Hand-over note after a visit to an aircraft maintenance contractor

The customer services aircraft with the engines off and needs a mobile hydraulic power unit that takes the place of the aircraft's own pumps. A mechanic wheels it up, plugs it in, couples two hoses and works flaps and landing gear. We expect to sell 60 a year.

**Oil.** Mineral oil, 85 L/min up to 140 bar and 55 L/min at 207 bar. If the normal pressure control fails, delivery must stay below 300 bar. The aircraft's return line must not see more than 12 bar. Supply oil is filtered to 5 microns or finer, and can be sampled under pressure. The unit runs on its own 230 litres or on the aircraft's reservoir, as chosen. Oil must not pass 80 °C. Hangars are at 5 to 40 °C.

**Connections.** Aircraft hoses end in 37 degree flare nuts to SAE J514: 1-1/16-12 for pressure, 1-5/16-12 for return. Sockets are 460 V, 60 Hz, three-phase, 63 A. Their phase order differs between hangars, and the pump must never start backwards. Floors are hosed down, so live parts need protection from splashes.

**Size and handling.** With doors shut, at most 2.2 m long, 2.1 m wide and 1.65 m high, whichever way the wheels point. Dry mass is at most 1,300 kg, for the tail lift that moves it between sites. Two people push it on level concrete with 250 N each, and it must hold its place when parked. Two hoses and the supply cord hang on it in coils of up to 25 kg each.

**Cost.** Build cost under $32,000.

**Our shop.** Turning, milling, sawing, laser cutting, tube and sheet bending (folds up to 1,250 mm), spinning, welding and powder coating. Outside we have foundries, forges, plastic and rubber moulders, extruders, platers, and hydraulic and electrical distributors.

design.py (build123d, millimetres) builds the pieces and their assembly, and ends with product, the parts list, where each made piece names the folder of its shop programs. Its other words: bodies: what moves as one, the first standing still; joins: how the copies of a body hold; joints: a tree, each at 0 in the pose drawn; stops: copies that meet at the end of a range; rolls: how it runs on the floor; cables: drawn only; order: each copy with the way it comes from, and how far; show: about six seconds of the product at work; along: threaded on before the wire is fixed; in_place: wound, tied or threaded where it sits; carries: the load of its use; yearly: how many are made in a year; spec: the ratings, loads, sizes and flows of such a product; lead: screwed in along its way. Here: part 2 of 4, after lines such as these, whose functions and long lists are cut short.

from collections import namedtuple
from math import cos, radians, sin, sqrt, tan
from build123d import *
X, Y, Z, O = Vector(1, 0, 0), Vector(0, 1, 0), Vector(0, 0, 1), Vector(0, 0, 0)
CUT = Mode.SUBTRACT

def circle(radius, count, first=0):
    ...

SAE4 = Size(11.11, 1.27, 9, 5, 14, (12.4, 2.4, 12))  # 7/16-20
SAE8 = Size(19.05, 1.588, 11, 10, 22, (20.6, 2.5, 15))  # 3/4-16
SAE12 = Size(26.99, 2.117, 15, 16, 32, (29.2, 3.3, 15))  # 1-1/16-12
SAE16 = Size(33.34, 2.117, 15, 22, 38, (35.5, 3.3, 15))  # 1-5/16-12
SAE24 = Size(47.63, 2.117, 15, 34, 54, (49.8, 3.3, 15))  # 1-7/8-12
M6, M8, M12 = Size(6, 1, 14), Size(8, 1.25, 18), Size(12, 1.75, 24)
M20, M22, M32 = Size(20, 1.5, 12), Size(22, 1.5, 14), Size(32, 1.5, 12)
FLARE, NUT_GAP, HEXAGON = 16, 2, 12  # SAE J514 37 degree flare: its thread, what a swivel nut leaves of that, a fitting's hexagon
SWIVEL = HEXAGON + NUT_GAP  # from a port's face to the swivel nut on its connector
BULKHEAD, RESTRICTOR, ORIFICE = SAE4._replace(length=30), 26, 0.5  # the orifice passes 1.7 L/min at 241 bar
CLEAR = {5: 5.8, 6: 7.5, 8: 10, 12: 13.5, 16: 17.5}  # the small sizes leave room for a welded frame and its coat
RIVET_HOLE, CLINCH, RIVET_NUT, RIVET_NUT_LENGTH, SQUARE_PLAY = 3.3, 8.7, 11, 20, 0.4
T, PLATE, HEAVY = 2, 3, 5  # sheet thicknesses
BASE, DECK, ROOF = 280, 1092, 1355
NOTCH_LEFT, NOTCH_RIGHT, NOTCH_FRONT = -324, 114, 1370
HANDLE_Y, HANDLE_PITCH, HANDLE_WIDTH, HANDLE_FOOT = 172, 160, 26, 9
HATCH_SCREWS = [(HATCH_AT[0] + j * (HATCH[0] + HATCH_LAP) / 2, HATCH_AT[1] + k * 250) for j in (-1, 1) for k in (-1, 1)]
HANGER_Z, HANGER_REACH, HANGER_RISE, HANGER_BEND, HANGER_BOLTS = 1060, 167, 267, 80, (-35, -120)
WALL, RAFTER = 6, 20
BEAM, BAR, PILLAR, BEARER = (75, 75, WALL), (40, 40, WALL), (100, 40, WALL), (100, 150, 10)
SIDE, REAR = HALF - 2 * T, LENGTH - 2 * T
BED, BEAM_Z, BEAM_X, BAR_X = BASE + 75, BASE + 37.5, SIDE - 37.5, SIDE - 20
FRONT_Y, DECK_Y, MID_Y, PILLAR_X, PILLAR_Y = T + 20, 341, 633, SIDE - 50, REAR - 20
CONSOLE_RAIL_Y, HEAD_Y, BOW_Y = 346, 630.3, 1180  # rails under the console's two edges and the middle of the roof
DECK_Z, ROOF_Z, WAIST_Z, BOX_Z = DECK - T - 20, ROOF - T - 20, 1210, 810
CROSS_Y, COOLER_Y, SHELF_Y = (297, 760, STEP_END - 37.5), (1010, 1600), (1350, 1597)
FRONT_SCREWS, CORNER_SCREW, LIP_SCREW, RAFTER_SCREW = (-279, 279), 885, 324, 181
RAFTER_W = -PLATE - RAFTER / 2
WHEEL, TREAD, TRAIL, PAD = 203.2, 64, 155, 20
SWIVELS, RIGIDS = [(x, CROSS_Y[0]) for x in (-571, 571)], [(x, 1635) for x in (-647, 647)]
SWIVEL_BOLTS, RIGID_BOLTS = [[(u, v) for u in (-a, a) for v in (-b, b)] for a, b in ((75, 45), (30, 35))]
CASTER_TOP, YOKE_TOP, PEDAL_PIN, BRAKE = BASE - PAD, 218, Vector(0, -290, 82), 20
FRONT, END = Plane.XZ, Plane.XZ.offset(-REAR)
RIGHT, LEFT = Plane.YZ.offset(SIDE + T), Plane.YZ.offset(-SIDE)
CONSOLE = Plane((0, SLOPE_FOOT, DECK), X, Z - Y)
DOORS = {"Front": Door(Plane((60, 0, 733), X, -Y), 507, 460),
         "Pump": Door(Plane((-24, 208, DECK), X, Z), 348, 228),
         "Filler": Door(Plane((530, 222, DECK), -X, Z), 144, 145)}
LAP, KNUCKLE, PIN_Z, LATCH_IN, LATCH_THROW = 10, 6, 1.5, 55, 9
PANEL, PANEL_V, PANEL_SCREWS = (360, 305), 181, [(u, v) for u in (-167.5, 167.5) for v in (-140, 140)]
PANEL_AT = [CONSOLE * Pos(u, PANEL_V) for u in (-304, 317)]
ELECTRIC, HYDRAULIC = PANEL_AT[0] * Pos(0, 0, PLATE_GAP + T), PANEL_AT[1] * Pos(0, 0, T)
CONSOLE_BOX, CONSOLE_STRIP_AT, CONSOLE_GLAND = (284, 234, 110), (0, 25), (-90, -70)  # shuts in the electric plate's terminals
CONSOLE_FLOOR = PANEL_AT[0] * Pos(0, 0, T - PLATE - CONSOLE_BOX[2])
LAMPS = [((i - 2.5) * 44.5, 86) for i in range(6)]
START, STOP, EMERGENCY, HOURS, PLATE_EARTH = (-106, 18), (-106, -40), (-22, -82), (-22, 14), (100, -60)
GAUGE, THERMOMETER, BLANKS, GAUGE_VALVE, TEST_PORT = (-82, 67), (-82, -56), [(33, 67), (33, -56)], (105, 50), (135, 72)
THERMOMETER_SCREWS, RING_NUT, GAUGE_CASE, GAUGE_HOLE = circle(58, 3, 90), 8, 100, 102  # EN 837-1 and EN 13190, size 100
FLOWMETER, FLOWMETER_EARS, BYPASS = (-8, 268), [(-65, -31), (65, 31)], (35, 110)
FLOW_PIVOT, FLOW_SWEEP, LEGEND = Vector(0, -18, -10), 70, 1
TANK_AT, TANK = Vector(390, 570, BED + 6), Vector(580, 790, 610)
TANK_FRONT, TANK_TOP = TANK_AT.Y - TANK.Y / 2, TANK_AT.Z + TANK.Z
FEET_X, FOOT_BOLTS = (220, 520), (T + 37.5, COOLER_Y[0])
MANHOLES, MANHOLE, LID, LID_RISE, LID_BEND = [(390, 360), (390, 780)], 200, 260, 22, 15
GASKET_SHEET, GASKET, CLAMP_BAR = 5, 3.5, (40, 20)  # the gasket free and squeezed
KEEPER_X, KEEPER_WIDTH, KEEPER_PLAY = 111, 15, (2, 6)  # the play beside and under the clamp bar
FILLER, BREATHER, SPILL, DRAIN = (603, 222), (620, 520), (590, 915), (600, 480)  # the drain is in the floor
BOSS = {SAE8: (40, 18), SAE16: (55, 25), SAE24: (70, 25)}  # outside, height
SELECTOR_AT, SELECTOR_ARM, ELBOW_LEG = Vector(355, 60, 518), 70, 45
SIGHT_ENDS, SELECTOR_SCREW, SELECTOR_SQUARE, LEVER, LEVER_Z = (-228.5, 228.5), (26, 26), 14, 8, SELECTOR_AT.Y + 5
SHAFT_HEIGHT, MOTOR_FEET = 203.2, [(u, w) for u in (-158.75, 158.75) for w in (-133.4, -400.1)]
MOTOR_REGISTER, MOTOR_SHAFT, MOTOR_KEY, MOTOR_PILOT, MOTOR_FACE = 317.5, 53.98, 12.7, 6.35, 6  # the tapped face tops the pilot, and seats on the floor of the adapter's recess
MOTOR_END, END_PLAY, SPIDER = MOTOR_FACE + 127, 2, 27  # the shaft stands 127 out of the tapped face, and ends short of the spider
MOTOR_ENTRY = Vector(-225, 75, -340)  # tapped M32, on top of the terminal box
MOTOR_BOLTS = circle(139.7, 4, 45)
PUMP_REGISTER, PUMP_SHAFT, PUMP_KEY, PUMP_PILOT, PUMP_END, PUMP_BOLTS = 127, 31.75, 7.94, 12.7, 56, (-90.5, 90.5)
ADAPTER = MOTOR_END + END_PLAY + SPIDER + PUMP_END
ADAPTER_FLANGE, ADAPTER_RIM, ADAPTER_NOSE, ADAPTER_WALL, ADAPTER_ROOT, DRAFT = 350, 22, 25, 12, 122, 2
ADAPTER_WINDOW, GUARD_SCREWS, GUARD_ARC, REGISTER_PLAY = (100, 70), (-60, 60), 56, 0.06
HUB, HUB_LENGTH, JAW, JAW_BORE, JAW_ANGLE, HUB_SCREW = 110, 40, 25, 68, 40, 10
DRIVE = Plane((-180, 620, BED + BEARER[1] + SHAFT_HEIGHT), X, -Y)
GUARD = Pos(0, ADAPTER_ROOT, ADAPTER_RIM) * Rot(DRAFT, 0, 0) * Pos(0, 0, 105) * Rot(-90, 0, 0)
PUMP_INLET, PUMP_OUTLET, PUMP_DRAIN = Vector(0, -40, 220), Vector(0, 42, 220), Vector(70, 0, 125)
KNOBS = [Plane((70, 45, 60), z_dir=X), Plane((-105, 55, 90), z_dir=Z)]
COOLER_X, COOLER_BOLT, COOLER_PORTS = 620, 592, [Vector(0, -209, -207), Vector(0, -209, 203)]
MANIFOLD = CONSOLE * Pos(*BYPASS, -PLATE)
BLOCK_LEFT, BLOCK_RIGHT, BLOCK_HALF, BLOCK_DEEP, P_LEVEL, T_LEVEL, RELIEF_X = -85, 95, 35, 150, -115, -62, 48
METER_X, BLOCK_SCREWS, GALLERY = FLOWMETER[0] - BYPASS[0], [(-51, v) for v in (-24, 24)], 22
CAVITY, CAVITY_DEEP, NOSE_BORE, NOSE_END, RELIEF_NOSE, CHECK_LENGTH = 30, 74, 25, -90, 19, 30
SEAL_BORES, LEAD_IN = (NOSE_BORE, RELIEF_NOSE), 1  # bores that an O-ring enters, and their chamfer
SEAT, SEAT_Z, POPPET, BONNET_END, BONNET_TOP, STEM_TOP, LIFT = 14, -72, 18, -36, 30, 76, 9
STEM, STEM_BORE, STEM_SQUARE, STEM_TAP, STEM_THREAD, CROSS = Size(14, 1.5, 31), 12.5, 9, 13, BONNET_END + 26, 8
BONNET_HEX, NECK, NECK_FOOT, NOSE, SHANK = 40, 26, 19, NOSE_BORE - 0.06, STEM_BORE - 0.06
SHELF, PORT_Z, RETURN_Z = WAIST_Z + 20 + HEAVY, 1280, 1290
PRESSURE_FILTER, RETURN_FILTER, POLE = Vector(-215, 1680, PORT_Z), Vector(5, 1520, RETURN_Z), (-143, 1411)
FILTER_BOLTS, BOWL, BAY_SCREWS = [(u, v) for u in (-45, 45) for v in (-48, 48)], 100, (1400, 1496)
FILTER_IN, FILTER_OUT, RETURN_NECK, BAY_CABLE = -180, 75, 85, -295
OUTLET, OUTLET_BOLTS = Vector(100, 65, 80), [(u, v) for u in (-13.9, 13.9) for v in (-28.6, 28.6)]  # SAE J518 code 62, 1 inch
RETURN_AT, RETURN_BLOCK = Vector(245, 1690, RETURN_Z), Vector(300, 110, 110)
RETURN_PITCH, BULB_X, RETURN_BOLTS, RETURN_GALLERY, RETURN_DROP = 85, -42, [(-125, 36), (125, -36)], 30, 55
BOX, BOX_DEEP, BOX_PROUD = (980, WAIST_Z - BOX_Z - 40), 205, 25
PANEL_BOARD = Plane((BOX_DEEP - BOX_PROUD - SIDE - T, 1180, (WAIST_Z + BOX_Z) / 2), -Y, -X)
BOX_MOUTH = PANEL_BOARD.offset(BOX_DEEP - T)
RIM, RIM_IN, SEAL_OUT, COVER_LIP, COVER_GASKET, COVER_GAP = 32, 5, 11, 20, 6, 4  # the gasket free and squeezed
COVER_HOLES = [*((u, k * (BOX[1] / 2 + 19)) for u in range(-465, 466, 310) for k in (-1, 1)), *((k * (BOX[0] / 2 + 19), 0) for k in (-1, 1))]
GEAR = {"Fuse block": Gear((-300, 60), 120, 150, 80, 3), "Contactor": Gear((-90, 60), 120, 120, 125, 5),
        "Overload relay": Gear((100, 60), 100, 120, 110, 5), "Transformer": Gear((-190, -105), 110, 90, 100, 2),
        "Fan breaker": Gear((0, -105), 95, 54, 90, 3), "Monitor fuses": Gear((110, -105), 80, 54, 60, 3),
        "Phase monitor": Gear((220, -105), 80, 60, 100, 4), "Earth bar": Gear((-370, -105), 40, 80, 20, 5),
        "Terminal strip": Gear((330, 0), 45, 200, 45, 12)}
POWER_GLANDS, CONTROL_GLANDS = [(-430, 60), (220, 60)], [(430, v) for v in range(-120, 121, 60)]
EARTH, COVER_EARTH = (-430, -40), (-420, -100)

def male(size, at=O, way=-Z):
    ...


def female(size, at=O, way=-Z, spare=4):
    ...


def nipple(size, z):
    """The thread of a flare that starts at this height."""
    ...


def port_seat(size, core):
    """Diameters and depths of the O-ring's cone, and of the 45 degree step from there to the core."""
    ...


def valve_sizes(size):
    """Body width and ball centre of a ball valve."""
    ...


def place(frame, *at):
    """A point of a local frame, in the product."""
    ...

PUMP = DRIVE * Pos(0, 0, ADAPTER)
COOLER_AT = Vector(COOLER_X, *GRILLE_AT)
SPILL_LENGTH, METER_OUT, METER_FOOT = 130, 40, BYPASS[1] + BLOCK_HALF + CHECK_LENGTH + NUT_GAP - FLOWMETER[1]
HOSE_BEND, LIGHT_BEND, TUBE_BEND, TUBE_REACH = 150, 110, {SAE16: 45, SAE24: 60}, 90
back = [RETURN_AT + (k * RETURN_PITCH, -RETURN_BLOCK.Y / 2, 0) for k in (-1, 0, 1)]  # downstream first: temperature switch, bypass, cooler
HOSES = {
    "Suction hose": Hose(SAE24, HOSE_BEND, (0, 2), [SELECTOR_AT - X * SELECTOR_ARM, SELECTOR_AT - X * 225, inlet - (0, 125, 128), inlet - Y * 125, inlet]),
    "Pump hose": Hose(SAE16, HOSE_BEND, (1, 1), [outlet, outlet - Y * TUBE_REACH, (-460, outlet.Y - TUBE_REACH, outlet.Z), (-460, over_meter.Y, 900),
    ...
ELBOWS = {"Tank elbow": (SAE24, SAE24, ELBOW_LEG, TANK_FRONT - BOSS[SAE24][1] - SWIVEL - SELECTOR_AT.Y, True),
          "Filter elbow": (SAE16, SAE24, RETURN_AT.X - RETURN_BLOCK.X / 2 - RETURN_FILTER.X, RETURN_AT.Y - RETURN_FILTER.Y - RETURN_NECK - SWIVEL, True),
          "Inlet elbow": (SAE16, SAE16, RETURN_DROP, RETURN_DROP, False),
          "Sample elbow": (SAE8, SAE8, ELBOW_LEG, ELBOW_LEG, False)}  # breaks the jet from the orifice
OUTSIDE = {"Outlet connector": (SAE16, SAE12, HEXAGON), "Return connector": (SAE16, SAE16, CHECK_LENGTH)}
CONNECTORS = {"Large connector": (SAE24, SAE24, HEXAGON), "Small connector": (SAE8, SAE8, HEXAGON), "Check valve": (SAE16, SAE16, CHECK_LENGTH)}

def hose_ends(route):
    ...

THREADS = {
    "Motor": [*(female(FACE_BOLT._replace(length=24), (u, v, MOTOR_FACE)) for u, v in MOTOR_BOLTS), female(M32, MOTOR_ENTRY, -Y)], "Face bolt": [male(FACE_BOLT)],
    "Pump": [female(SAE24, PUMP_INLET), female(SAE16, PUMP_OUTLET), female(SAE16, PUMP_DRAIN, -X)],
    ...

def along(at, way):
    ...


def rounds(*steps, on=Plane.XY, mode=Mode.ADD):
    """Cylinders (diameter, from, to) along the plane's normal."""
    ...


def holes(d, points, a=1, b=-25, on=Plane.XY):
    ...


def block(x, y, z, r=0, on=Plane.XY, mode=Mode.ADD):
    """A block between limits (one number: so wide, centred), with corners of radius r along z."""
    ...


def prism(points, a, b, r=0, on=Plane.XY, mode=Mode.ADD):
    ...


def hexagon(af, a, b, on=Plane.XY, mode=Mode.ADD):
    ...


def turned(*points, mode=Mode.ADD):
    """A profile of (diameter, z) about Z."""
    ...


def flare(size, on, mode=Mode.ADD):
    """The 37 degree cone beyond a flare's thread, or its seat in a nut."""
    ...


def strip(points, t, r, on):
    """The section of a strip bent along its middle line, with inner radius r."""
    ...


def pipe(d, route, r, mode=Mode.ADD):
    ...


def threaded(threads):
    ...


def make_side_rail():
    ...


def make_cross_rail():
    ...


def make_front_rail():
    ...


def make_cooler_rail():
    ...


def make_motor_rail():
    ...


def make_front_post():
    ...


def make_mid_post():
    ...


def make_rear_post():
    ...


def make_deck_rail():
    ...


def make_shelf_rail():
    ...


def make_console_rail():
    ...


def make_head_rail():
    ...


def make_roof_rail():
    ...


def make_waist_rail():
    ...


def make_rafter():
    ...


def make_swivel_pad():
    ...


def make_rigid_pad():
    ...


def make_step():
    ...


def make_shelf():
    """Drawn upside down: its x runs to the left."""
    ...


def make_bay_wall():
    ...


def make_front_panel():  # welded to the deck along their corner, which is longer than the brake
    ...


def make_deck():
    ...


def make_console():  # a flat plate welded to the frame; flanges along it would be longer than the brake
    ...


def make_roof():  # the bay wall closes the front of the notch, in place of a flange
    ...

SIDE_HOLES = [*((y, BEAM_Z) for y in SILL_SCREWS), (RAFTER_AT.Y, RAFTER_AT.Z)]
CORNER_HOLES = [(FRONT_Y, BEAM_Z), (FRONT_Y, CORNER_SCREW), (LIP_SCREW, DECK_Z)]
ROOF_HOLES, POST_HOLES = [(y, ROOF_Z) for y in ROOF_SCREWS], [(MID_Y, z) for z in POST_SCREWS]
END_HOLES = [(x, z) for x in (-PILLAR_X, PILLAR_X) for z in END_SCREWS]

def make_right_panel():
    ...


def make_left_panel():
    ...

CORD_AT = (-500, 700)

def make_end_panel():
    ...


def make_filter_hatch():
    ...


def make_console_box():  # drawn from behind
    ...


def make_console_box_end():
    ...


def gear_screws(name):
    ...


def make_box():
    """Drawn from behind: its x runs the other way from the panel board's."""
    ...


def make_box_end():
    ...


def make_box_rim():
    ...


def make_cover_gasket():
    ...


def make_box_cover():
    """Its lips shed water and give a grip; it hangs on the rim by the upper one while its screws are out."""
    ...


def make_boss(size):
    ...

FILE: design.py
def make_clamp_keeper():
    """Keeps the clamp bar from turning with its bolt, and from falling into the tank."""
    y, z = CLAMP_BAR[0] / 2 + KEEPER_PLAY[0] + PLATE / 2, CLAMP_BAR[1] + KEEPER_PLAY[1] + PLATE / 2
    with BuildPart() as p:
        extrude(strip([(-y, 0), (-y, -z), (y, -z), (y, 0)], PLATE, PLATE, Plane.YZ), KEEPER_WIDTH / 2, both=True)
    return p.part


def make_sight_gauge():
    with BuildPart() as p:
        for v in SIGHT_ENDS:
            block(26, (v - 13, v + 13), (0, 28), 3)
        rounds((18, *SIGHT_ENDS), on=along(Z * 15, Y))
        threaded(THREADS["Sight gauge"])
        rounds((10, *SIGHT_ENDS), on=along(Z * 15, Y), mode=CUT)
        holes(8, [(0, v) for v in SIGHT_ENDS], 15, -SAE8.length)
    return p.part


def make_fitting(name, size, *steps, bore=()):
    """A bought unit that screws into a port: stud, hexagon, and a body of round steps."""
    with BuildPart() as p:
        hexagon(size.af, 0, HEXAGON)
        rounds(*steps)
        threaded(THREADS[name])
        rounds(*bore, mode=CUT)
    return p.part


def make_connector(name):
    stud, end, body = (CONNECTORS | OUTSIDE)[name]
    with BuildPart() as p:
        hexagon(stud.af, 0, body)
        threaded([male(stud), nipple(end, body)])
        flare(end, Plane.XY.offset(body + FLARE))
        rounds((end.bore, -stud.length, body + 2 * FLARE), mode=CUT)
    return p.part


def make_flare_cap():
    with BuildPart() as p:
        hexagon(SAE8.af, 0, FLARE + 8)
        threaded(THREADS["Flare cap"])
        flare(SAE8, Plane.XY.offset(FLARE - NUT_GAP), CUT)
    return p.part


def make_restrictor():
    return make_fitting("Restrictor", SAE8, (25, HEXAGON, RESTRICTOR), bore=[(SAE8.bore, -SAE8.length, 4), (ORIFICE, 4, 7), (SAE8.bore, 7, RESTRICTOR)])


def make_breather():
    return make_fitting("Breather", SAE16, (30, 12, 25), (92, 25, 130), (98, 130, 165), bore=[(20, -SAE16.length, 40), (80, 35, 125)])


def make_relief_cartridge():
    return make_fitting("Relief cartridge", SAE12, (RELIEF_NOSE - 0.06, -74, -58), (13, -58, 0), (25, 12, 58), (10, 58, 75))


def make_return_relief():
    return make_fitting("Return relief", SAE16, (48, 12, SPILL_LENGTH), bore=[(SAE16.bore, -SAE16.length, 50), (SAE16.bore, 56, SPILL_LENGTH)])


def make_selector():
    face = SELECTOR_AT.Y - T
    with BuildPart() as p:
        rounds((116, -40, 40), (90, 40, face))
        for way in (X, Y):
            rounds((62, -SELECTOR_ARM, SELECTOR_ARM), on=along(O, way))
        for way in (X, Y):
            rounds((SAE24.bore, -SELECTOR_ARM, SELECTOR_ARM), on=along(O, way), mode=CUT)
        rounds((96.1, -30.05, 30.05), (22.1, 0, face), mode=CUT)
        threaded(THREADS["Selector"])
    return p.part


def make_selector_rotor():
    """Two passages: pump to tank and return to tank; a quarter turn on, return to pump."""
    with BuildPart() as p:
        rounds((96, -30, 30), (22, 30, LEVER_Z))
        block(SELECTOR_SQUARE, SELECTOR_SQUARE, (LEVER_Z, LEVER_Z + LEVER - 0.5))
        with PolarLocations(0, 2), Locations((48, 48)):
            Torus(48, SAE24.bore / 2, mode=CUT)
        threaded(THREADS["Selector rotor"])
    return p.part


def make_selector_lever():
    with BuildPart() as p:
        extrude(strip([(0, LEVER / 2), (48, LEVER / 2), (78, 38), (178, 38)], LEVER, LEVER, Plane.YZ), 12.5, both=True)
        fillet(p.edges().filter_by(Axis.Z).group_by(Axis.Y)[-1], 10)
        rounds((54, 0, LEVER))
        block(SELECTOR_SQUARE + SQUARE_PLAY, SELECTOR_SQUARE + SQUARE_PLAY, (0, LEVER), mode=CUT)
    return p.part

def make_elbow(name):  # lock nut and swivel nut are drawn as part of the body
    stud, size, a, b, swivels = ELBOWS[name]
    far, route = Plane((b, 0, a), z_dir=-X), [(0, 0, 0), (0, 0, a), (b, 0, a)]
    with BuildPart() as p:
        pipe(size.bore + 10, route, 30)
        hexagon(size.af, 0, HEXAGON)
        hexagon(size.af + 3, 0, 24, far)
        threaded(THREADS[name])
        if swivels:
            flare(size, far.offset(FLARE - NUT_GAP), CUT)
        rounds((stud.bore, -stud.length, HEXAGON), mode=CUT)
        pipe(size.bore, [Z * HEXAGON, *route[1:]], 30, CUT)
    return p.part

def ferrule_start(size, route, tubes):
    """Where the hose begins: behind the swivel nut, or behind the last bend of the steel tube."""
    a, b = Vector(route[tubes]), Vector(route[tubes + 1])
    if not tubes:
        return along(a + (b - a).normalized() * (size.af + 4), b - a)
    turn = (a - Vector(route[tubes - 1])).get_angle(b - a)
    return along(a + (b - a).normalized() * (TUBE_BEND[size] * tan(radians(turn / 2)) + 5), b - a)


def make_hose(name):
    size, bend, (first, last), route = HOSES[name]
    corners = route[1 + first:len(route) - 1 - last]
    radii = [TUBE_BEND[size]] * first + [bend] * len(corners) + [TUBE_BEND[size]] * last
    ferrules = ferrule_start(size, route, first), ferrule_start(size, route[::-1], last)
    (a, out), (b, back_out) = hose_ends(route)
    with BuildPart() as p:
        pipe(size.bore + 14, [ferrules[0].origin, *corners, ferrules[1].origin], bend)
        for ferrule, ends, tubes in zip(ferrules, (route, route[::-1]), (first, last)):
            port = along(*hose_ends(ends)[0])
            hexagon(size.af, 0, HEXAGON, port)
            hexagon(size.af, SWIVEL, size.af + 2, port)
            rounds((size.bore + 19, 0, size.af + 12), on=ferrule)
            if tubes:
                pipe(size.bore + 6, [*ends[:tubes + 1], ferrule.origin], TUBE_BEND[size])
            else:
                rounds((size.bore + 6, 0, size.af + 4), on=port)
        threaded(THREADS[name])
        pipe(size.bore, [a - out * size.length, *route[1:-1], b - back_out * size.length], radii, CUT)
    return p.part


# Drive

def make_motor():
    with BuildPart() as p:
        rounds((400, -600, -40))
        fillet(p.edges().filter_by(GeomType.CIRCLE), 35)
        rounds((356, -40, MOTOR_FACE - MOTOR_PILOT), (MOTOR_REGISTER, -40, MOTOR_FACE))
        block(380, (-SHAFT_HEIGHT, 18 - SHAFT_HEIGHT), (-435, -100))
        block(200, (-SHAFT_HEIGHT, -150), (-435, -100))
        block((-340, -190), 150, (-470, -290), 12)
        with Locations(Pos(0, 215, -270) * Rot(0, 90, 0)):
            Torus(24, 7)
        holes(CLEAR[16], MOTOR_FEET, SHAFT_HEIGHT - 18, SHAFT_HEIGHT, Plane.XZ)
        rounds((MOTOR_SHAFT + 0.1, -120, 6), (70.1, -120.05, -99.95), mode=CUT)
        threaded(THREADS["Motor"])
    return p.part


def make_shaft(d, key, end):
    """The turning part of motor or pump, with its square key."""
    with BuildPart() as p:
        rounds((d - 0.02, -120, end), (d + 16, -120, -100))
        block((0, keyway_top(d, key) - 0.2), key - 0.02, (end - HUB_LENGTH, end))
    return p.part


def keyway_top(d, key):
    return sqrt(d * d - key * key) / 2 + key / 2 + 0.2


def make_hub(d, key):
    with BuildPart() as p:
        rounds((HUB, -HUB_LENGTH, JAW))
        rounds((d, -HUB_LENGTH, 0), (JAW_BORE, 0, JAW), mode=CUT)
        gap = radians(60 - JAW_ANGLE / 2)
        for i in range(3):
            prism([(0, 0), (-HUB * tan(gap), HUB), (HUB * tan(gap), HUB)], 0, JAW, on=Plane.XY.rotated((0, 0, 120 * i)), mode=CUT)
        block((0, keyway_top(d, key)), key, (-HUB_LENGTH, 0), mode=CUT)
        rounds((8, 0, HUB), on=along(-Z * HUB_SCREW, X), mode=CUT)
    return p.part


def make_motor_hub():
    return make_hub(MOTOR_SHAFT, MOTOR_KEY)


def make_pump_hub():
    return make_hub(PUMP_SHAFT, PUMP_KEY)


def make_spider():
    leg = 54 * tan(radians(30 - JAW_ANGLE / 2))
    with BuildPart() as p:
        with BuildSketch():
            with PolarLocations(0, 6):
                Polygon((0, 0), (54, -leg), (54, leg), align=None)
            Circle(JAW_BORE / 2 - 0.5)
            Circle(15, mode=CUT)
        extrude(amount=SPIDER)
    return p.part


def cone(z, less=0):
    """The diameter of the adapter's drafted wall."""
    return 2 * (ADAPTER_ROOT - less - (z - ADAPTER_RIM) * tan(radians(DRAFT)))


def adapter_bell(stock):
    """The outside, with this much stock on the faces that are turned."""
    rim, top = ADAPTER_FLANGE + 2 * stock, ADAPTER + stock
    with BuildPart() as p:
        turned((0, -stock), (rim + stock / 2, -stock), (rim, ADAPTER_RIM), (cone(ADAPTER_RIM), ADAPTER_RIM), (cone(top), top), (0, top))
        fillet(p.edges().filter_by(GeomType.CIRCLE).group_by(Axis.Z)[1].sort_by(SortBy.RADIUS)[0], 4)
    return p.part


def adapter_casting(stock=0):
    nose = ADAPTER - ADAPTER_NOSE
    with BuildPart() as p:
        add(adapter_bell(stock))
        turned((0, -stock), (cone(-stock, ADAPTER_WALL), -stock), (cone(nose, ADAPTER_WALL), nose), (0, nose), mode=CUT)
        fillet(p.edges().filter_by(GeomType.CIRCLE).filter_by_position(Axis.Z, nose - 1, nose + 1), 4)
        rounds((PUMP_REGISTER - 2 * stock, nose, ADAPTER + stock), mode=CUT)
        block(*ADAPTER_WINDOW, (0, ADAPTER_ROOT), 12, Plane(Z * GUARD.position.Z, Z, Y), CUT)
    return p.part


def make_adapter():
    with BuildPart() as p:
        add(adapter_casting())
        rounds((MOTOR_REGISTER + REGISTER_PLAY, 0, MOTOR_FACE), mode=CUT)
        holes(CLEAR[16], MOTOR_BOLTS, 0, ADAPTER_RIM)
        holes(16, [(u, 0) for u in PUMP_BOLTS], ADAPTER, ADAPTER - ADAPTER_NOSE)
        holes(6, [(0, v) for v in GUARD_SCREWS], 1, -ADAPTER_WALL - 2, Plane(GUARD))
    return p.part


def make_guard():
    with BuildPart() as p:
        with BuildSketch(Plane.XZ):
            with BuildLine():
                CenterArc((0, -ADAPTER_ROOT), ADAPTER_ROOT + T / 2, 90 - GUARD_ARC / 2, GUARD_ARC)
            trace(line_width=T)
        extrude(amount=GUARD_SCREWS[1] + 14, both=True)
        holes(CLEAR[6], [(0, v) for v in GUARD_SCREWS], -1, T + 1)
    return p.part


def make_pump():
    with BuildPart() as p:
        rounds((PUMP_REGISTER - REGISTER_PLAY, -PUMP_PILOT, 0))
        chamfer(p.edges().sort_by(Axis.Z)[0], 1.5)
        prism([(-135, 0), (0, -105), (135, 0), (0, 105)], 0, 20, 30)
        block(140, 165, (20, PUMP_INLET.Z), 25)
        block((-130, -60), (30, 80), (45, 90), 5)
        holes(CLEAR[16], [(u, 0) for u in PUMP_BOLTS], 0, 20)
        rounds((PUMP_SHAFT + 0.1, -PUMP_PILOT, 120), (PUMP_SHAFT + 16.1, 99.95, 120.05), mode=CUT)
        holes(SAE24.bore, [(0, PUMP_INLET.Y)], PUMP_INLET.Z, 150)
        holes(SAE16.bore, [(0, PUMP_OUTLET.Y)], PUMP_INLET.Z, 150)
        block(40, 120, (145, 185), 18, mode=CUT)
        rounds((SAE16.bore, 0, 35), on=along(PUMP_DRAIN, -X), mode=CUT)
        threaded(THREADS["Pump"])
        for knob in KNOBS:
            hexagon(24, 0, 14, knob)
            rounds((12.1, -10, 14), (16.1, -14.05, -9.95), on=knob, mode=CUT)
    return p.part


def make_pump_knob():
    with BuildPart() as p:
        rounds((16, -14, -10), (12, -10, 50), (64, 50, 66))
        holes(10, circle(34, 8), 50, 66)
    return p.part


def make_cooler():
    floor, feet = BED - COOLER_AT.Z, [(COOLER_BOLT - COOLER_X, y - COOLER_AT.Y) for y in COOLER_Y]
    with BuildPart() as p:
        block((0, 70), 560, (floor, 280))
        block((-50, 70), (feet[0][1] - 30, feet[1][1] + 30), (floor, floor + 6))
        rounds((420, -70, 0), (150, -200, -70), (16, -215, -200), on=Plane.YZ)
        rounds((400, -66, 0), on=Plane.YZ, mode=CUT)
        with Locations((35, 45, 0)), GridLocations(0, 22, 1, 20):
            Box(70, 10, 500, mode=CUT)
        with Locations(Plane.YZ.offset(-68)), PolarLocations(138, 24):
            Box(110, 10, 4, mode=CUT)
        rounds((SAE16.bore, COOLER_PORTS[0].Z, COOLER_PORTS[1].Z), on=Plane((40, COOLER_PORTS[0].Y, 0)), mode=CUT)
        holes(SAE16.bore, [(v.Y, v.Z) for v in COOLER_PORTS], 0, 55, Plane.YZ)
        threaded(THREADS["Cooler"])
        holes(CLEAR[8], feet, floor, floor + 6)
    return p.part


# Manifolds. A drilling is its mouth, its direction, its thread, and flat-bottomed steps (diameter, depth).

PRESSURE_DRILLINGS = [
    (O, -Z, SAE16, [(CAVITY, CAVITY_DEEP), (NOSE_BORE, 4 - NOSE_END), (20, -P_LEVEL)]),
    (Vector(RELIEF_X, 0, -BLOCK_DEEP), Z, SAE12, [(24, 58), (RELIEF_NOSE, BLOCK_DEEP + T_LEVEL)]),
    (Vector(BLOCK_LEFT, 0, P_LEVEL), X, SAE16, [(GALLERY, RELIEF_X - BLOCK_LEFT)]),
    (Vector(BLOCK_RIGHT, 0, T_LEVEL), -X, SAE16, [(GALLERY, BLOCK_RIGHT)]),
    (Vector(METER_X, BLOCK_HALF, P_LEVEL), -Y, SAE16, [(20, BLOCK_HALF)]),
    (Vector(RELIEF_X, BLOCK_HALF, T_LEVEL), -Y, SAE16, [(20, BLOCK_HALF)]),
    (Vector(18, BLOCK_HALF, P_LEVEL), -Y, SAE4, [(6, BLOCK_HALF)]),
    *((Vector(u, v, 0), -Z, M6, []) for u, v in BLOCK_SCREWS),
]
RETURN_DRILLINGS = [
    *((k * X * RETURN_BLOCK.X / 2, -k * X, SAE16, [(RETURN_GALLERY, RETURN_BLOCK.X / 2 + 1)]) for k in (-1, 1)),
    *((b - RETURN_AT, Y, SAE16, [(GALLERY, RETURN_BLOCK.Y / 2)]) for b in back),
    (Vector(BULB_X, -RETURN_BLOCK.Y / 2, 0), Y, SAE8, [(12, RETURN_BLOCK.Y / 2)]),
    (Vector(RETURN_PITCH, RETURN_BLOCK.Y / 2, 0), -Y, SAE16, [(GALLERY, RETURN_BLOCK.Y / 2)]),
    *((Vector(u, v, -RETURN_BLOCK.Z / 2), Z, M8, []) for u, v in RETURN_BOLTS),
]
OUTLET_DRILLINGS = [
    (O, Y, None, [(40, 2.8), (20, OUTLET.Y / 2)]),
    *((Vector(u, 0, v), Y, None, [(CLEAR[12], OUTLET.Y + 1)]) for u, v in OUTLET_BOLTS),
    (Vector(-OUTLET.X, OUTLET.Y, 0) / 2, X, SAE16, [(GALLERY, OUTLET.X / 2 + 15)]),
    (Vector(OUTLET.X, OUTLET.Y, 0) / 2, -X, SAE8, [(SAE8.bore, OUTLET.X / 2)]),
]


def tap_drill(size):
    d = size.d - size.pitch
    return round(d, 1) if d < 13 else round(2 * d) / 2


def all_steps(size, steps):
    return [(tap_drill(size), size.length + 4 * size.pitch), *steps] if size else steps


def lead_ins(steps, bored):
    """Diameter and depth at which each bore for an O-ring begins."""
    return [(d, depth) for (_, depth), (d, _) in zip(steps, steps[1:]) if d in bored]


def drill(drillings, bored=()):
    for at, way, size, steps in drillings:
        if size:
            threaded([female(size, at, way, 2 * size.pitch)])
        rounds(*((d, 0, depth) for d, depth in all_steps(size, steps)), on=along(at, way), mode=CUT)
        seat = port_seat(size, size.d) if size and size.seat else []
        chamfers = [((d + 2 * LEAD_IN, depth), (d, depth + LEAD_IN * sqrt(3))) for d, depth in lead_ins(steps, bored)]
        for (wide, a), (narrow, b) in [*zip(seat, seat[1:]), *chamfers]:
            with Locations(along(at + way * a, way)):
                Cone(wide / 2, narrow / 2, b - a, align=(Align.CENTER, Align.CENTER, Align.MIN), mode=CUT)


def make_pressure_manifold():
    with BuildPart() as p:
        block((BLOCK_LEFT, BLOCK_RIGHT), 2 * BLOCK_HALF, (-BLOCK_DEEP, 0))
        drill(PRESSURE_DRILLINGS, SEAL_BORES)
    return p.part


def make_return_manifold():  # #16 ports throughout, the largest that can be tapped
    with BuildPart() as p:
        block(*RETURN_BLOCK)
        drill(RETURN_DRILLINGS)
    return p.part


def make_outlet_block():
    with BuildPart() as p:
        block(OUTLET.X, (0, OUTLET.Y), OUTLET.Z)
        drill(OUTLET_DRILLINGS)
    return p.part


def make_bonnet():
    """The body of the bypass cartridge: its hexagon seats on the manifold, its nose carries the valve seat."""
    with BuildPart() as p:
        hexagon(BONNET_HEX, 0, NECK_FOOT)
        turned((0, NOSE_END), (NOSE - 2, NOSE_END), (NOSE, NOSE_END + 2), (NOSE, 0), (NECK, 0), (NECK, BONNET_TOP - 1), (NECK - 2, BONNET_TOP), (0, BONNET_TOP))
        threaded(THREADS["Bypass bonnet"])
        rounds((SEAT, NOSE_END, SEAT_Z), (POPPET + 1, SEAT_Z, BONNET_END), (STEM_BORE, BONNET_END, BONNET_TOP), mode=CUT)
        for way in (X, Y):
            rounds((11, -NOSE, NOSE), on=along(Z * T_LEVEL, way), mode=CUT)
    return p.part


def make_stem():
    seat = SEAT_Z + LIFT
    with BuildPart() as p:
        turned((0, seat - 6), (SEAT - 6, seat - 6), (POPPET, seat + POPPET - SEAT), (POPPET, BONNET_END), (STEM.d, BONNET_END),
               (STEM.d, STEM_THREAD), (SHANK, STEM_THREAD + 1), (SHANK, STEM_TOP), (0, STEM_TOP))
        with BuildSketch(Plane.XY.offset(STEM_TOP)):
            Circle(STEM.d)
            Rectangle(STEM_SQUARE, STEM_SQUARE, mode=CUT)
        extrude(amount=0.5 - CROSS, mode=CUT)
        rounds((5, STEM_TOP, STEM_TOP - STEM_TAP), (4.2, STEM_TOP, STEM_TOP - STEM_TAP - 3), mode=CUT)
    return p.part


def make_cross_handle():
    with BuildPart() as p:
        with BuildSketch() as s:
            RectangleRounded(90, 15, 4)
            RectangleRounded(15, 90, 4)
            fillet([v for v in s.vertices() if abs(v.X) < 8 > abs(v.Y)], 8)
            Rectangle(STEM_SQUARE + SQUARE_PLAY, STEM_SQUARE + SQUARE_PLAY, mode=CUT)
        extrude(amount=CROSS)
    return p.part


def make_flowmeter():
    line = along(Z * P_LEVEL, Y)
    with BuildPart() as p:
        rounds((90, -90, 0))
        block(60, (-50, METER_OUT), (P_LEVEL - 30, P_LEVEL + 30))
        rounds((32, METER_FOOT, 0), on=line)
        hexagon(SAE16.af + 3, METER_FOOT, METER_FOOT + 24, line)
        block(165, 20, (-16, 0), 9, Plane(O, Vector(*FLOWMETER_EARS[1]), Z))
        threaded(THREADS["Flowmeter"])
        flare(SAE16, line.offset(METER_FOOT + FLARE - NUT_GAP), CUT)
        rounds((SAE16.bore, METER_FOOT, METER_OUT), on=line, mode=CUT)
        rounds((72, FLOW_PIVOT.Z, 0), mode=CUT)
        with Locations(FLOW_PIVOT), PolarLocations(41, 11, 90 - FLOW_SWEEP / 2, FLOW_SWEEP * 1.1):
            Box(9, 1.2, 1, mode=CUT)
        rounds((3.1, -6, 1), (6.1, -8.05, -5.95), on=Plane(FLOW_PIVOT - Z), mode=CUT)
    return p.part


def filter_base(foot, bowl):
    block(116, 125, (foot, -23), 12)
    rounds((BOWL, -bowl, 0), (30, -bowl - 15, -bowl))


def make_pressure_filter():
    with BuildPart() as p:
        filter_base(SHELF - PORT_Z, 400)
        rounds((127, -25, 30))
        block(82, (-FILTER_OUT, FILTER_OUT), (-40, 36))
        block(76, (-105, -FILTER_OUT), 70)
        hexagon(41, FILTER_IN, -105, along(O, Y))
        with Locations((0, 0, 38)), GridLocations(50, 123, 2, 2):
            Cylinder(11, 4)
            Cylinder(5, 12, mode=CUT)
        hexagon(30, 36, 44, Plane((-5, 5, 0)))
        block((-18, 48), (-9, 19), (44, 60), 4)
        rounds((SAE16.bore, FILTER_IN, FILTER_OUT), on=along(O, Y), mode=CUT)
        rounds((80, -385, 15), mode=CUT)
        threaded(THREADS["Pressure filter"])
    return p.part


def make_return_filter():
    with BuildPart() as p:
        filter_base(SHELF - RETURN_Z, 520)
        block(138, 138, (-25, 33), 35)
        rounds((64, -RETURN_NECK, RETURN_NECK), on=along(O, Y))
        rounds((168, 33, 53), (114, 53, 60))
        holes(30, circle(94, 6), 44, 53)
        rounds((102, 54, 60), mode=CUT)
        for a in range(30, 180, 60):
            block(5, 104, (53, 59), on=Plane.XY.rotated((0, 0, a)))
        block(18, 60, (53, 60))
        for u, v in circle(72, 6, 30):
            hexagon(14, 53, 60, Plane((u, v, 0)))
        rounds((SAE24.bore, -RETURN_NECK, RETURN_NECK), on=along(O, Y), mode=CUT)
        rounds((84, -505, 26), mode=CUT)
        threaded(THREADS["Return filter"])
    return p.part


def make_ball_valve(name, size):
    """An adjustable stud, whose lock nut sets the way that the lever points, and a port at the other end."""
    body, ball = valve_sizes(size)
    end = 2 * ball
    with BuildPart() as p:
        hexagon(size.af, 0, 9)
        rounds((size.d, 0, HEXAGON))
        block(body, body, (HEXAGON, end - HEXAGON), 8)
        hexagon(size.af + 3, end - HEXAGON, end)
        threaded(THREADS[name])
        rounds((size.bore, -size.length, end), mode=CUT)
        with Locations(Z * ball):
            Sphere(size.bore * 0.9 + 0.05, mode=CUT)
        rounds((size.bore * 0.6 + 0.1, 0, body), on=along(Z * ball, X), mode=CUT)
    return p.part


def make_ball(size):
    """Ball, stem and cranked lever, about the ball's centre."""
    k = size.bore / SAE16.bore
    with BuildPart() as p:
        Sphere(size.bore * 0.9)
        rounds((size.bore * 0.6, 0, 88 * k), (26 * k, valve_sizes(size)[0] / 2 + 1, 80 * k), on=Plane.YZ)
        extrude(strip([(82 * k, -20 * k), (82 * k, 54 * k), (117 * k, 89 * k), (117 * k, 197 * k)], 5 * k, 5, Plane.XZ), 7 * k, both=True)
        block((113 * k, 121 * k), 17 * k, (140 * k, 202 * k), 3 * k)
        rounds((size.bore, -size.bore, size.bore), mode=CUT)
    return p.part


# Instruments, about the face of their plate

PILOT_TERMINALS = [Vector(u, 0, -46) for u in (-6, 6)]


def pilot_body():
    threaded([male(M22)])
    rounds((21, -42, -M22.length))
    with Locations(*(t + Z * 2 for t in PILOT_TERMINALS)):
        Cylinder(2.5, 4)


def make_lamp():
    with BuildPart() as p:
        rounds((29, 0, 20))
        fillet(p.edges().sort_by(Axis.Z)[-1], 9)
        rounds((33, 0, 7))
        pilot_body()
    return p.part


def make_button_body():
    with BuildPart() as p:
        rounds((34, 0, 12))
        pilot_body()
        rounds((24.2, 6, 12), (12.2, -12, 6), (16.2, -12, -5), mode=CUT)
    return p.part


def make_button(mushroom):
    with BuildPart() as p:
        rounds((16, -8, -5), (12, -5, 10), (24, 10, 26))
        if mushroom:
            turned((0, 18), (60, 18), (60, 25), (44, 34), (0, 34))
    return p.part


def make_legend_plate():
    with BuildPart() as p:
        rounds((38, 0, LEGEND))
        block(36, (0, 32), (0, LEGEND), 2)
        holes(22.5, [(0, 0)], 0, LEGEND)
    return p.part


def barbs(d):
    """A thin skirt whose barb snaps behind the plate."""
    turned((d - 2.6, 0), (d - 0.2, 0), (d - 0.2, -T), (d + 0.8, -T), (d - 0.8, -T - 6), (d - 2.6, -T - 6))

def make_hour_meter():
    with BuildPart() as p:
        turned((0, 0), (72, 0), (70, 5), (54, 7), (52, 3), (0, 3))
        barbs(51)
        rounds((44, -42, 0))
        block(34, 11, (1.5, 3), mode=CUT)
        with Locations(*(t + Z * 2 for t in PILOT_TERMINALS)):
            Cylinder(2.5, 4)
    return p.part


def make_blank():
    with BuildPart() as p:
        rounds((76, 0, 1))
        barbs(70)
    return p.part

def make_gauge(bezel, screws):
    with BuildPart() as p:
        turned((0, 0), (bezel, 0), (bezel, 6), (bezel - 8, 11), (86, 11), (86, 1), (0, 1))
        rounds((GAUGE_CASE if screws else GAUGE_CASE - 4, -30, 0))
        hexagon(14, -45, -30)
        if screws:
            with Locations(*((u, v, 1) for u, v in screws)):
                Cylinder(8, 2)
            holes(CLEAR[5], screws, 0, 2)
            holes(10.5, screws, 2, 12)
        else:
            barbs(GAUGE_HOLE)
        with Locations(Z), PolarLocations(36, 25, -45, 270 * 25 / 24):
            Box(10, 1.4, 1, mode=CUT)
        rounds((3.1, -6, 1), (6.1, -8.05, -5.95), mode=CUT)
    return p.part


def make_pointer():
    with BuildPart() as p:
        rounds((6, -8, -6), (3, -6, 3), (10, 3, 6))
        prism([(-2.5, -14), (2.5, -14), (0.6, 36), (-0.6, 36)], 3, 4.5)
    return p.part


def make_gauge_valve():
    with BuildPart() as p:
        hexagon(26, 0, 8)
        rounds((16, 8, 24), (20, -42, 0))
        threaded([male(M22)])
        rounds((6.1, 0, 24), (9.1, -3.05, 0.05), mode=CUT)
    return p.part


def make_gauge_valve_handle():
    with BuildPart() as p:
        rounds((9, -3, 0), (6, 0, 36), (16, 36, 46))
        block(54, 9, (38, 45), 3)
        block(9, 54, (38, 45), 3)
    return p.part


def make_test_port():
    with BuildPart() as p:
        rounds((36, 0, 2), (14, 8, 26), (9, -42, 0))
        hexagon(20, 2, 9)
        threaded(THREADS["Test port"])
        rounds((11, 0, 20), on=along(Z * 19, Y))
        hexagon(15, 16, 32, along(Z * 19, Y))
    return p.part


def make_pole_light():
    top = 1499 - SHELF
    with BuildPart() as p:
        turned((0, 0), (50, 0), (50, 6), (32, 10), (32, top - 135), (36, top - 135), (36, top - 115), (70, top - 112), (70, top - 3), (64, top), (0, top))
        for z in (top - 98, top - 32, top - 22):
            turned((67, z), (71, z), (71, z + 2), (67, z + 2), mode=CUT)
        with Locations(Z * (top - 64)), PolarLocations(35, 24):
            Box(3, 3, 64, mode=CUT)
        threaded([male(M22)])
        rounds((21, -36, -M22.length), (14, -46, -36))
    return p.part


# Casters, about the swivel axis on the floor

ARM = Plane((0, -TRAIL, WHEEL / 2), (0, cos(radians(13)), sin(radians(13))), X)


def fork(nose):
    """Yoke, side plates, and the two arms that carry the axle."""
    prism([(-76, YOKE_TOP), (-76, 86), (-58, 66), (58, 66), (76, 86), (76, YOKE_TOP)], -60, 60, on=Plane.YZ)
    block(100, 160, (0, YOKE_TOP - 10), mode=CUT)
    for a, b in ((-50, -40), (40, 50)):
        block((-nose, 200), 50, (a, b), 15 if nose < 50 else 2, ARM)
    rounds((25, -40, 40), on=ARM)


def make_rigid_caster():
    with BuildPart() as p:
        fork(28)
        block(100, 120, (YOKE_TOP, CASTER_TOP))
        holes(CLEAR[12], RIGID_BOLTS, YOKE_TOP - 10, CASTER_TOP)
    return p.part


def make_swivel_plate():
    with BuildPart() as p:
        block(180, 130, (CASTER_TOP - 10, CASTER_TOP), 10)
        rounds((110, YOKE_TOP + 0.1, CASTER_TOP - 10))
        rounds((60.1, YOKE_TOP, 236), (80.1, 235.9, 244.1), mode=CUT)
        holes(CLEAR[12], SWIVEL_BOLTS, CASTER_TOP - 10, CASTER_TOP)
    return p.part


def make_swivel_fork():
    with BuildPart() as p:
        fork(162)
        rounds((60, YOKE_TOP, 236), (80, 236, 244))
        hexagon(28, 50, 58, ARM)
        hexagon(28, -58, -50, ARM)
        rounds((10, -40, 40), on=along(PEDAL_PIN, X))
    return p.part


def make_wheel():
    with BuildPart() as p:
        rounds((WHEEL, -TREAD / 2, TREAD / 2))
        rounds((WHEEL - 24, 6, TREAD), (WHEEL - 24, -TREAD, -6), mode=CUT)
        for a in (45, 135):
            block(WHEEL - 20, 12, TREAD - 4, on=Plane.XY.rotated((0, 0, a)))
        rounds((50, -39.8, 39.8))
        rounds((25.1, -40, 40), mode=CUT)
    return p.part


SHOE = (27.2, -14)


def make_pedal():
    """About its pin; treading on it presses the shoe on the tyre."""
    with BuildPart() as p:
        block(128, (-69, -3), (20, 26), 4)
        for a, b in ((-39.8, -33), (33, 39.8)):
            prism([(-42, 20), (-42, -8), (SHOE[0], SHOE[1] - 5), (SHOE[0], SHOE[1] + 5), (-4, 20)], a, b, on=Plane.YZ)
        rounds((12, -39.8, 39.8), on=along((0, *SHOE), X))
        rounds((10.1, -40, 40), on=Plane.YZ, mode=CUT)
    return p.part


# Fasteners

def make_screw(kind, d, length):
    with BuildPart() as p:
        rounds((d, -length, 0))
        if kind == "hex":
            hexagon({8: 13, 12: 18, 16: 24}[d], 0, {8: 5.3, 12: 7.5, 16: 10}[d])
        elif kind == "socket":
            rounds(({8: 13, 12: 18, 16: 24}[round(d)], 0, d))
            hexagon({8: 6, 12: 10, 16: 14}[round(d)], d / 2, d, mode=CUT)
        elif kind == "button":
            head, h = {5: 9.5, 6: 10.5, 8: 14}[d], 0.55 * d
            turned((0, 0), (head, 0), (head, 0.15 * h), (0.88 * head, 0.45 * h), (0.55 * head, h), (0, h))
            hexagon({5: 3, 6: 4, 8: 5}[d], 0.3 * h, h, mode=CUT)
        else:
            hexagon(d / 2, -d / 2, 0, mode=CUT)
    return p.part


def make_nut(d):
    af, height, collar = {5: (8, 4.7, 6.2), 16: (24, 14.8, 19.6)}[d]
    with BuildPart() as p:
        hexagon(af, 0, height)
        rounds((0.9 * af, height, collar))
        rounds((d, 0, collar), mode=CUT)
    return p.part


def make_clinch_nut():
    with BuildPart() as p:
        rounds((11, 0, 4), (CLINCH, -0.9, 0))
        rounds((6, -0.9, 4), mode=CUT)
    return p.part


def make_standoff():
    with BuildPart() as p:
        rounds((CLINCH, 0, T + COVER_GAP))
        rounds((6, 0, T + COVER_GAP), mode=CUT)
    return p.part


def make_rivet_nut():  # its flush head and the bulge that it forms behind the wall are left out
    with BuildPart() as p:
        rounds((RIVET_NUT, -RIVET_NUT_LENGTH, 0))
        rounds((8, -RIVET_NUT_LENGTH, 0), mode=CUT)
    return p.part


def make_earth_stud():
    with BuildPart() as p:
        rounds((8, 0, 1))
        threaded(THREADS["Earth stud"])
    return p.part


def make_washer(bore, d, t):
    with BuildPart() as p:
        rounds((d, 0, t))
        rounds((bore, 0, t), mode=CUT)
    return p.part


def make_o_ring(bore, cord):
    with BuildPart() as p:
        Torus((bore + cord) / 2, cord / 2)
    return p.part


def make_rivet():
    with BuildPart() as p:
        turned((0, -4.8), (3, -4.4), (5.2, -3), (3, -3), (3, 0), (5.2, 0), (3, 1.4), (0, 1.8))
    return p.part


# Places

def on(frame, points, z=0):
    return [frame * Pos(u, v, z) for u, v in points]


def box_ends(frame, length):
    return [frame * Plane((k * length / 2, 0, 0), -k * Y, k * X).location for k in (-1, 1)]


def at_port(frame, drilling):
    return frame * along(drilling[0], -drilling[1]).location


FLIP, WORLD = Rot(0, 180, 0), Location()
TANK_FACE, TANK_ROOF, TANK_DRAIN = Plane.XZ.offset(-TANK_FRONT), Plane.XY.offset(TANK_TOP), Plane((*DRAIN, TANK_AT.Z), X, -Z).location
SELECTOR = Plane(SELECTOR_AT, X, -Y)
OUTLET_AT = Pos(PRESSURE_FILTER + Y * FILTER_OUT)
MOTOR_HUB, PUMP_HUB = DRIVE * Pos(0, 0, MOTOR_END + END_PLAY), PUMP * FLIP * Pos(0, 0, PUMP_END)
HANGERS = [Pos(-SIDE - T, y, HANGER_Z) * Rot(0, 0, 180) for y in (MID_Y, PILLAR_Y)] + [Pos(PILLAR_X, REAR + T, HANGER_Z) * Rot(0, 0, 90)]
HANDLES = [Plane((x, HANDLE_Y, DECK), Y, X) for x in (-BAR_X, BAR_X)]
LATCHES = [d.at * Pos(LATCH_IN - d.width, 0, 0) for d in DOORS.values()]
CASTERS = [Pos(*c) for c in SWIVELS + RIGIDS]
SAMPLE_PORT = Plane(place(OUTLET_AT, OUTLET_DRILLINGS[-1][0]), -Z, X).location
RETURN_PORT = Plane((back[2].X, RETURN_AT.Y + RETURN_BLOCK.Y / 2 + RETURN_DROP, RETURN_Z - RETURN_DROP), Y, -Z).location  # the inlet elbow's lower end
VALVES = {  # size, place, and the lever's turn from open
    "outlet valve": (SAE16, Plane(place(OUTLET_AT, OUTLET_DRILLINGS[-2][0]), Y, -X).location, 0),
    "sample valve": (SAE8, Plane(place(SAMPLE_PORT, ELBOW_LEG, 0, RESTRICTOR + ELBOW_LEG), Y, -Z).location, 90),
    "drain valve": (SAE8, TANK_DRAIN * Pos(0, 0, BOSS[SAE8][1]), -90),
}
BALLS = [at * Pos(0, 0, valve_sizes(size)[1]) * Rot(turn, 0, 0) for size, at, turn in VALVES.values()]
VALVE_ENDS = [at * Pos(0, 0, 2 * valve_sizes(size)[1]) for size, at, _ in VALVES.values()]
GEARS = [(name, PANEL_BOARD * Pos(*g.at)) for name, g in GEAR.items()] + [("Terminal strip", CONSOLE_FLOOR * Pos(*CONSOLE_STRIP_AT) * Rot(0, 0, 90))]
BEHIND, CONSOLE_BACK = (floor * Pos(0, 0, -T) * FLIP for floor in (PANEL_BOARD, CONSOLE_FLOOR))
COVER = BOX_MOUTH * Pos(0, 0, T + COVER_GAP + T)
POWER_AT = [*on(BEHIND, [(-u, v) for u, v in POWER_GLANDS]), END * Pos(*CORD_AT, -T) * FLIP]
MOTOR_GLAND = DRIVE * along(MOTOR_ENTRY, Y).location
CONTROL_AT = on(BEHIND, [(-u, v) for u, v in CONTROL_GLANDS])
PILOTS = on(ELECTRIC, [*LAMPS, START, STOP, EMERGENCY]) + on(HYDRAULIC, [GAUGE_VALVE])
TEST_AT, FLOW_DIAL = HYDRAULIC * Pos(*TEST_PORT), CONSOLE * Pos(*FLOWMETER, -PLATE) * Pos(FLOW_PIVOT - Z)
BUTTONS = [p * Pos(0, 0, LEGEND) for p in PILOTS[6:9]]
POLE_AT, PLUG_AT = Pos(*POLE, SHELF), Plane((-60, 1830, BED + HEAVY + 47.5), -Y, -X).location
STUDS = [ELECTRIC * Pos(*PLATE_EARTH, -T) * FLIP, COVER * Pos(*COVER_EARTH, -T) * FLIP]
BAY_GLAND = Plane((BAY_CABLE, NOTCH_FRONT - 2 * T, PORT_Z), X, -Y).location
CONSOLE_ENTRY = CONSOLE_FLOOR * Pos(*CONSOLE_GLAND, -T) * FLIP
SMALL_SCREWS = [*((p, 2) for p in on(HYDRAULIC * Pos(*THERMOMETER), THERMOMETER_SCREWS)), (PANEL_BOARD * Pos(*EARTH), 1),  # place, and what lies under the head
                *((p, 4) for name, at in GEARS for p in on(at, gear_screws(name)))]
LID_TOP = GASKET + T + LID_RISE
HANDLE_NUTS = on(WORLD, [(x, HANDLE_Y + k * HANDLE_PITCH / 2) for x in (-BAR_X, BAR_X) for k in (-1, 1)], DECK - T)
HANGER_NUTS = [h * along((-T, 0, z), X).location for h in HANGERS for z in HANGER_BOLTS]
FOOT_NUTS = on(WORLD, [*((x, y) for y in FOOT_BOLTS for x in FEET_X), *((COOLER_BOLT, y) for y in COOLER_Y)], BED)
SCREWS = {  # M6 button screws, by what they hold
    "right": on(RIGHT, SIDE_HOLES + POST_HOLES),
    "left": [p * FLIP for p in on(LEFT, SIDE_HOLES, -T)],
    "cover": on(COVER, COVER_HOLES),
    "hatch": [p * FLIP for p in on(END, HATCH_SCREWS, -2 * T)],
    "end": [p * FLIP for p in on(END, END_HOLES, -T)],
    "right laps": on(RIGHT, CORNER_HOLES + ROOF_HOLES, T),
    "left laps": [p * FLIP for p in on(LEFT, CORNER_HOLES + ROOF_HOLES, -2 * T)],
    "front": [*on(FRONT, [(x, BEAM_Z) for x in FRONT_SCREWS]), SELECTOR * Pos(*SELECTOR_SCREW, SELECTOR_AT.Y)],
    "deck": on(WORLD, [(x, DECK_Y) for x in FRONT_SCREWS], DECK),
    "bay": on(Plane.YZ, [(y, PORT_Z) for y in BAY_SCREWS], NOTCH_LEFT - T),
    "manifold": [*on(CONSOLE * Pos(*FLOWMETER), FLOWMETER_EARS), *on(MANIFOLD, BLOCK_SCREWS, PLATE)],
    "plates": on(ELECTRIC, PANEL_SCREWS) + on(HYDRAULIC, PANEL_SCREWS),
    "guard": on(DRIVE * GUARD, [(0, v) for v in GUARD_SCREWS], T),
}
CLINCH_NUTS = [*(p * FLIP for at in PANEL_AT for p in on(at, PANEL_SCREWS, -PLATE)), *(p * FLIP * Pos(0, 0, T + HEAVY) for p in SCREWS["bay"]), *on(END, HATCH_SCREWS)]

if __name__ == "__main__":
    side_rail, cross_rail, cooler_rail, motor_rail = make_side_rail(), make_cross_rail(), make_cooler_rail(), make_motor_rail()
    front_post, mid_post, rear_post, rafter = make_front_post(), make_mid_post(), make_rear_post(), make_rafter()
    deck_rail, roof_rail, waist_rail, shelf_rail = make_deck_rail(), make_roof_rail(), make_waist_rail(), make_shelf_rail()
    boss = {size: make_boss(size) for size in BOSS}

    def each(piece, places):
        return [p * piece for p in places]

    assembly = Compound(children=[
        *each(side_rail, [Pos(BEAM_X, 0, BEAM_Z), Pos(-BEAM_X, 0, BEAM_Z) * FLIP]),  # Side rail
        Pos(0, FOOT_BOLTS[0], BEAM_Z) * make_front_rail(),  # Front rail-1
        *each(cross_rail, [Pos(0, y, BEAM_Z) for y in CROSS_Y]),  # Cross rail
        *each(cooler_rail, [Pos(0, y, BEAM_Z) for y in COOLER_Y]),  # Cooler rail
        *each(motor_rail, [Pos(DRIVE.origin.X + u, 0, BED + BEARER[1] / 2) for u, _ in MOTOR_FEET[::2]]),  # Motor rail
        *each(front_post, [Pos(BAR_X, FRONT_Y), Pos(-BAR_X, FRONT_Y) * Rot(0, 0, 180)]),  # Front post
        *each(mid_post, [Pos(x, MID_Y) for x in (BAR_X, -BAR_X)]),  # Mid post
        *each(rear_post, [Pos(x, PILLAR_Y) for x in (PILLAR_X, -PILLAR_X)]),  # Rear post
        *each(deck_rail, [Pos(x, 0, DECK_Z) for x in (BAR_X, -BAR_X)]),  # Deck rail
        Pos(0, CONSOLE_RAIL_Y, DECK_Z) * make_console_rail(),  # Console rail-1
        Pos(0, HEAD_Y, ROOF_Z) * make_head_rail(),  # Head rail-1
        *each(roof_rail, [Pos(BAR_X, 0, ROOF_Z), Pos(-BAR_X, 0, ROOF_Z) * FLIP]),  # Roof rail
        *each(waist_rail, [Pos(BAR_X, 0, WAIST_Z), Pos(-BAR_X, 0, WAIST_Z), Pos(-BAR_X, 0, BOX_Z)]),  # Waist rail
        *each(shelf_rail, [*(Pos(0, y, WAIST_Z) for y in SHELF_Y), Pos(0, BOW_Y, ROOF_Z)]),  # Shelf rail

        *each(rafter, on(CONSOLE, [(k * (SIDE - RAFTER / 2), 0) for k in (1, -1)], RAFTER_W)),  # Rafter
        *each(make_swivel_pad(), on(WORLD, SWIVELS, CASTER_TOP)),  # Swivel pad
        *each(make_rigid_pad(), on(WORLD, RIGIDS, CASTER_TOP)),  # Rigid pad
        Pos(0, 0, BED + HEAVY) * make_step(),  # Step-1

        Pos(0, 0, SHELF - HEAVY) * FLIP * make_shelf(),  # Shelf-1
        Pos(0, 0, SHELF) * make_bay_wall(),  # Bay wall-1
        CONSOLE * make_console(),  # Console-1
        CONSOLE_BACK * make_console_box(),  # Console box-1
        *each(make_console_box_end(), box_ends(CONSOLE_BACK, CONSOLE_BOX[0])),  # Console box end
        BEHIND * make_box(),  # Box-1
        *each(make_box_end(), box_ends(BEHIND, BOX[0])),  # Box end
        BOX_MOUTH * make_box_rim(),  # Box rim-1
        *each(make_standoff(), on(BOX_MOUTH, COVER_HOLES)),  # Standoff
        *each(make_rivet_nut(), HANDLE_NUTS + FOOT_NUTS + HANGER_NUTS),  # Rivet nut
        *each(make_clinch_nut(), CLINCH_NUTS),  # Clinch nut
        # Cabinet
        FRONT * make_front_panel(),  # Front panel-1
        Pos(0, 0, DECK) * make_deck(),  # Deck-1
        Pos(0, 0, ROOF) * make_roof(),  # Roof-1
        RIGHT * make_right_panel(),  # Right panel-1
        LEFT * make_left_panel(),  # Left panel-1
        END * make_end_panel(),  # End panel-1
        END * Pos(0, 0, -T) * make_filter_hatch(),  # Filter hatch-1
        COVER * make_box_cover(),  # Box cover-1
        COVER * Pos(0, 0, -T) * make_cover_gasket(),  # Cover gasket-1
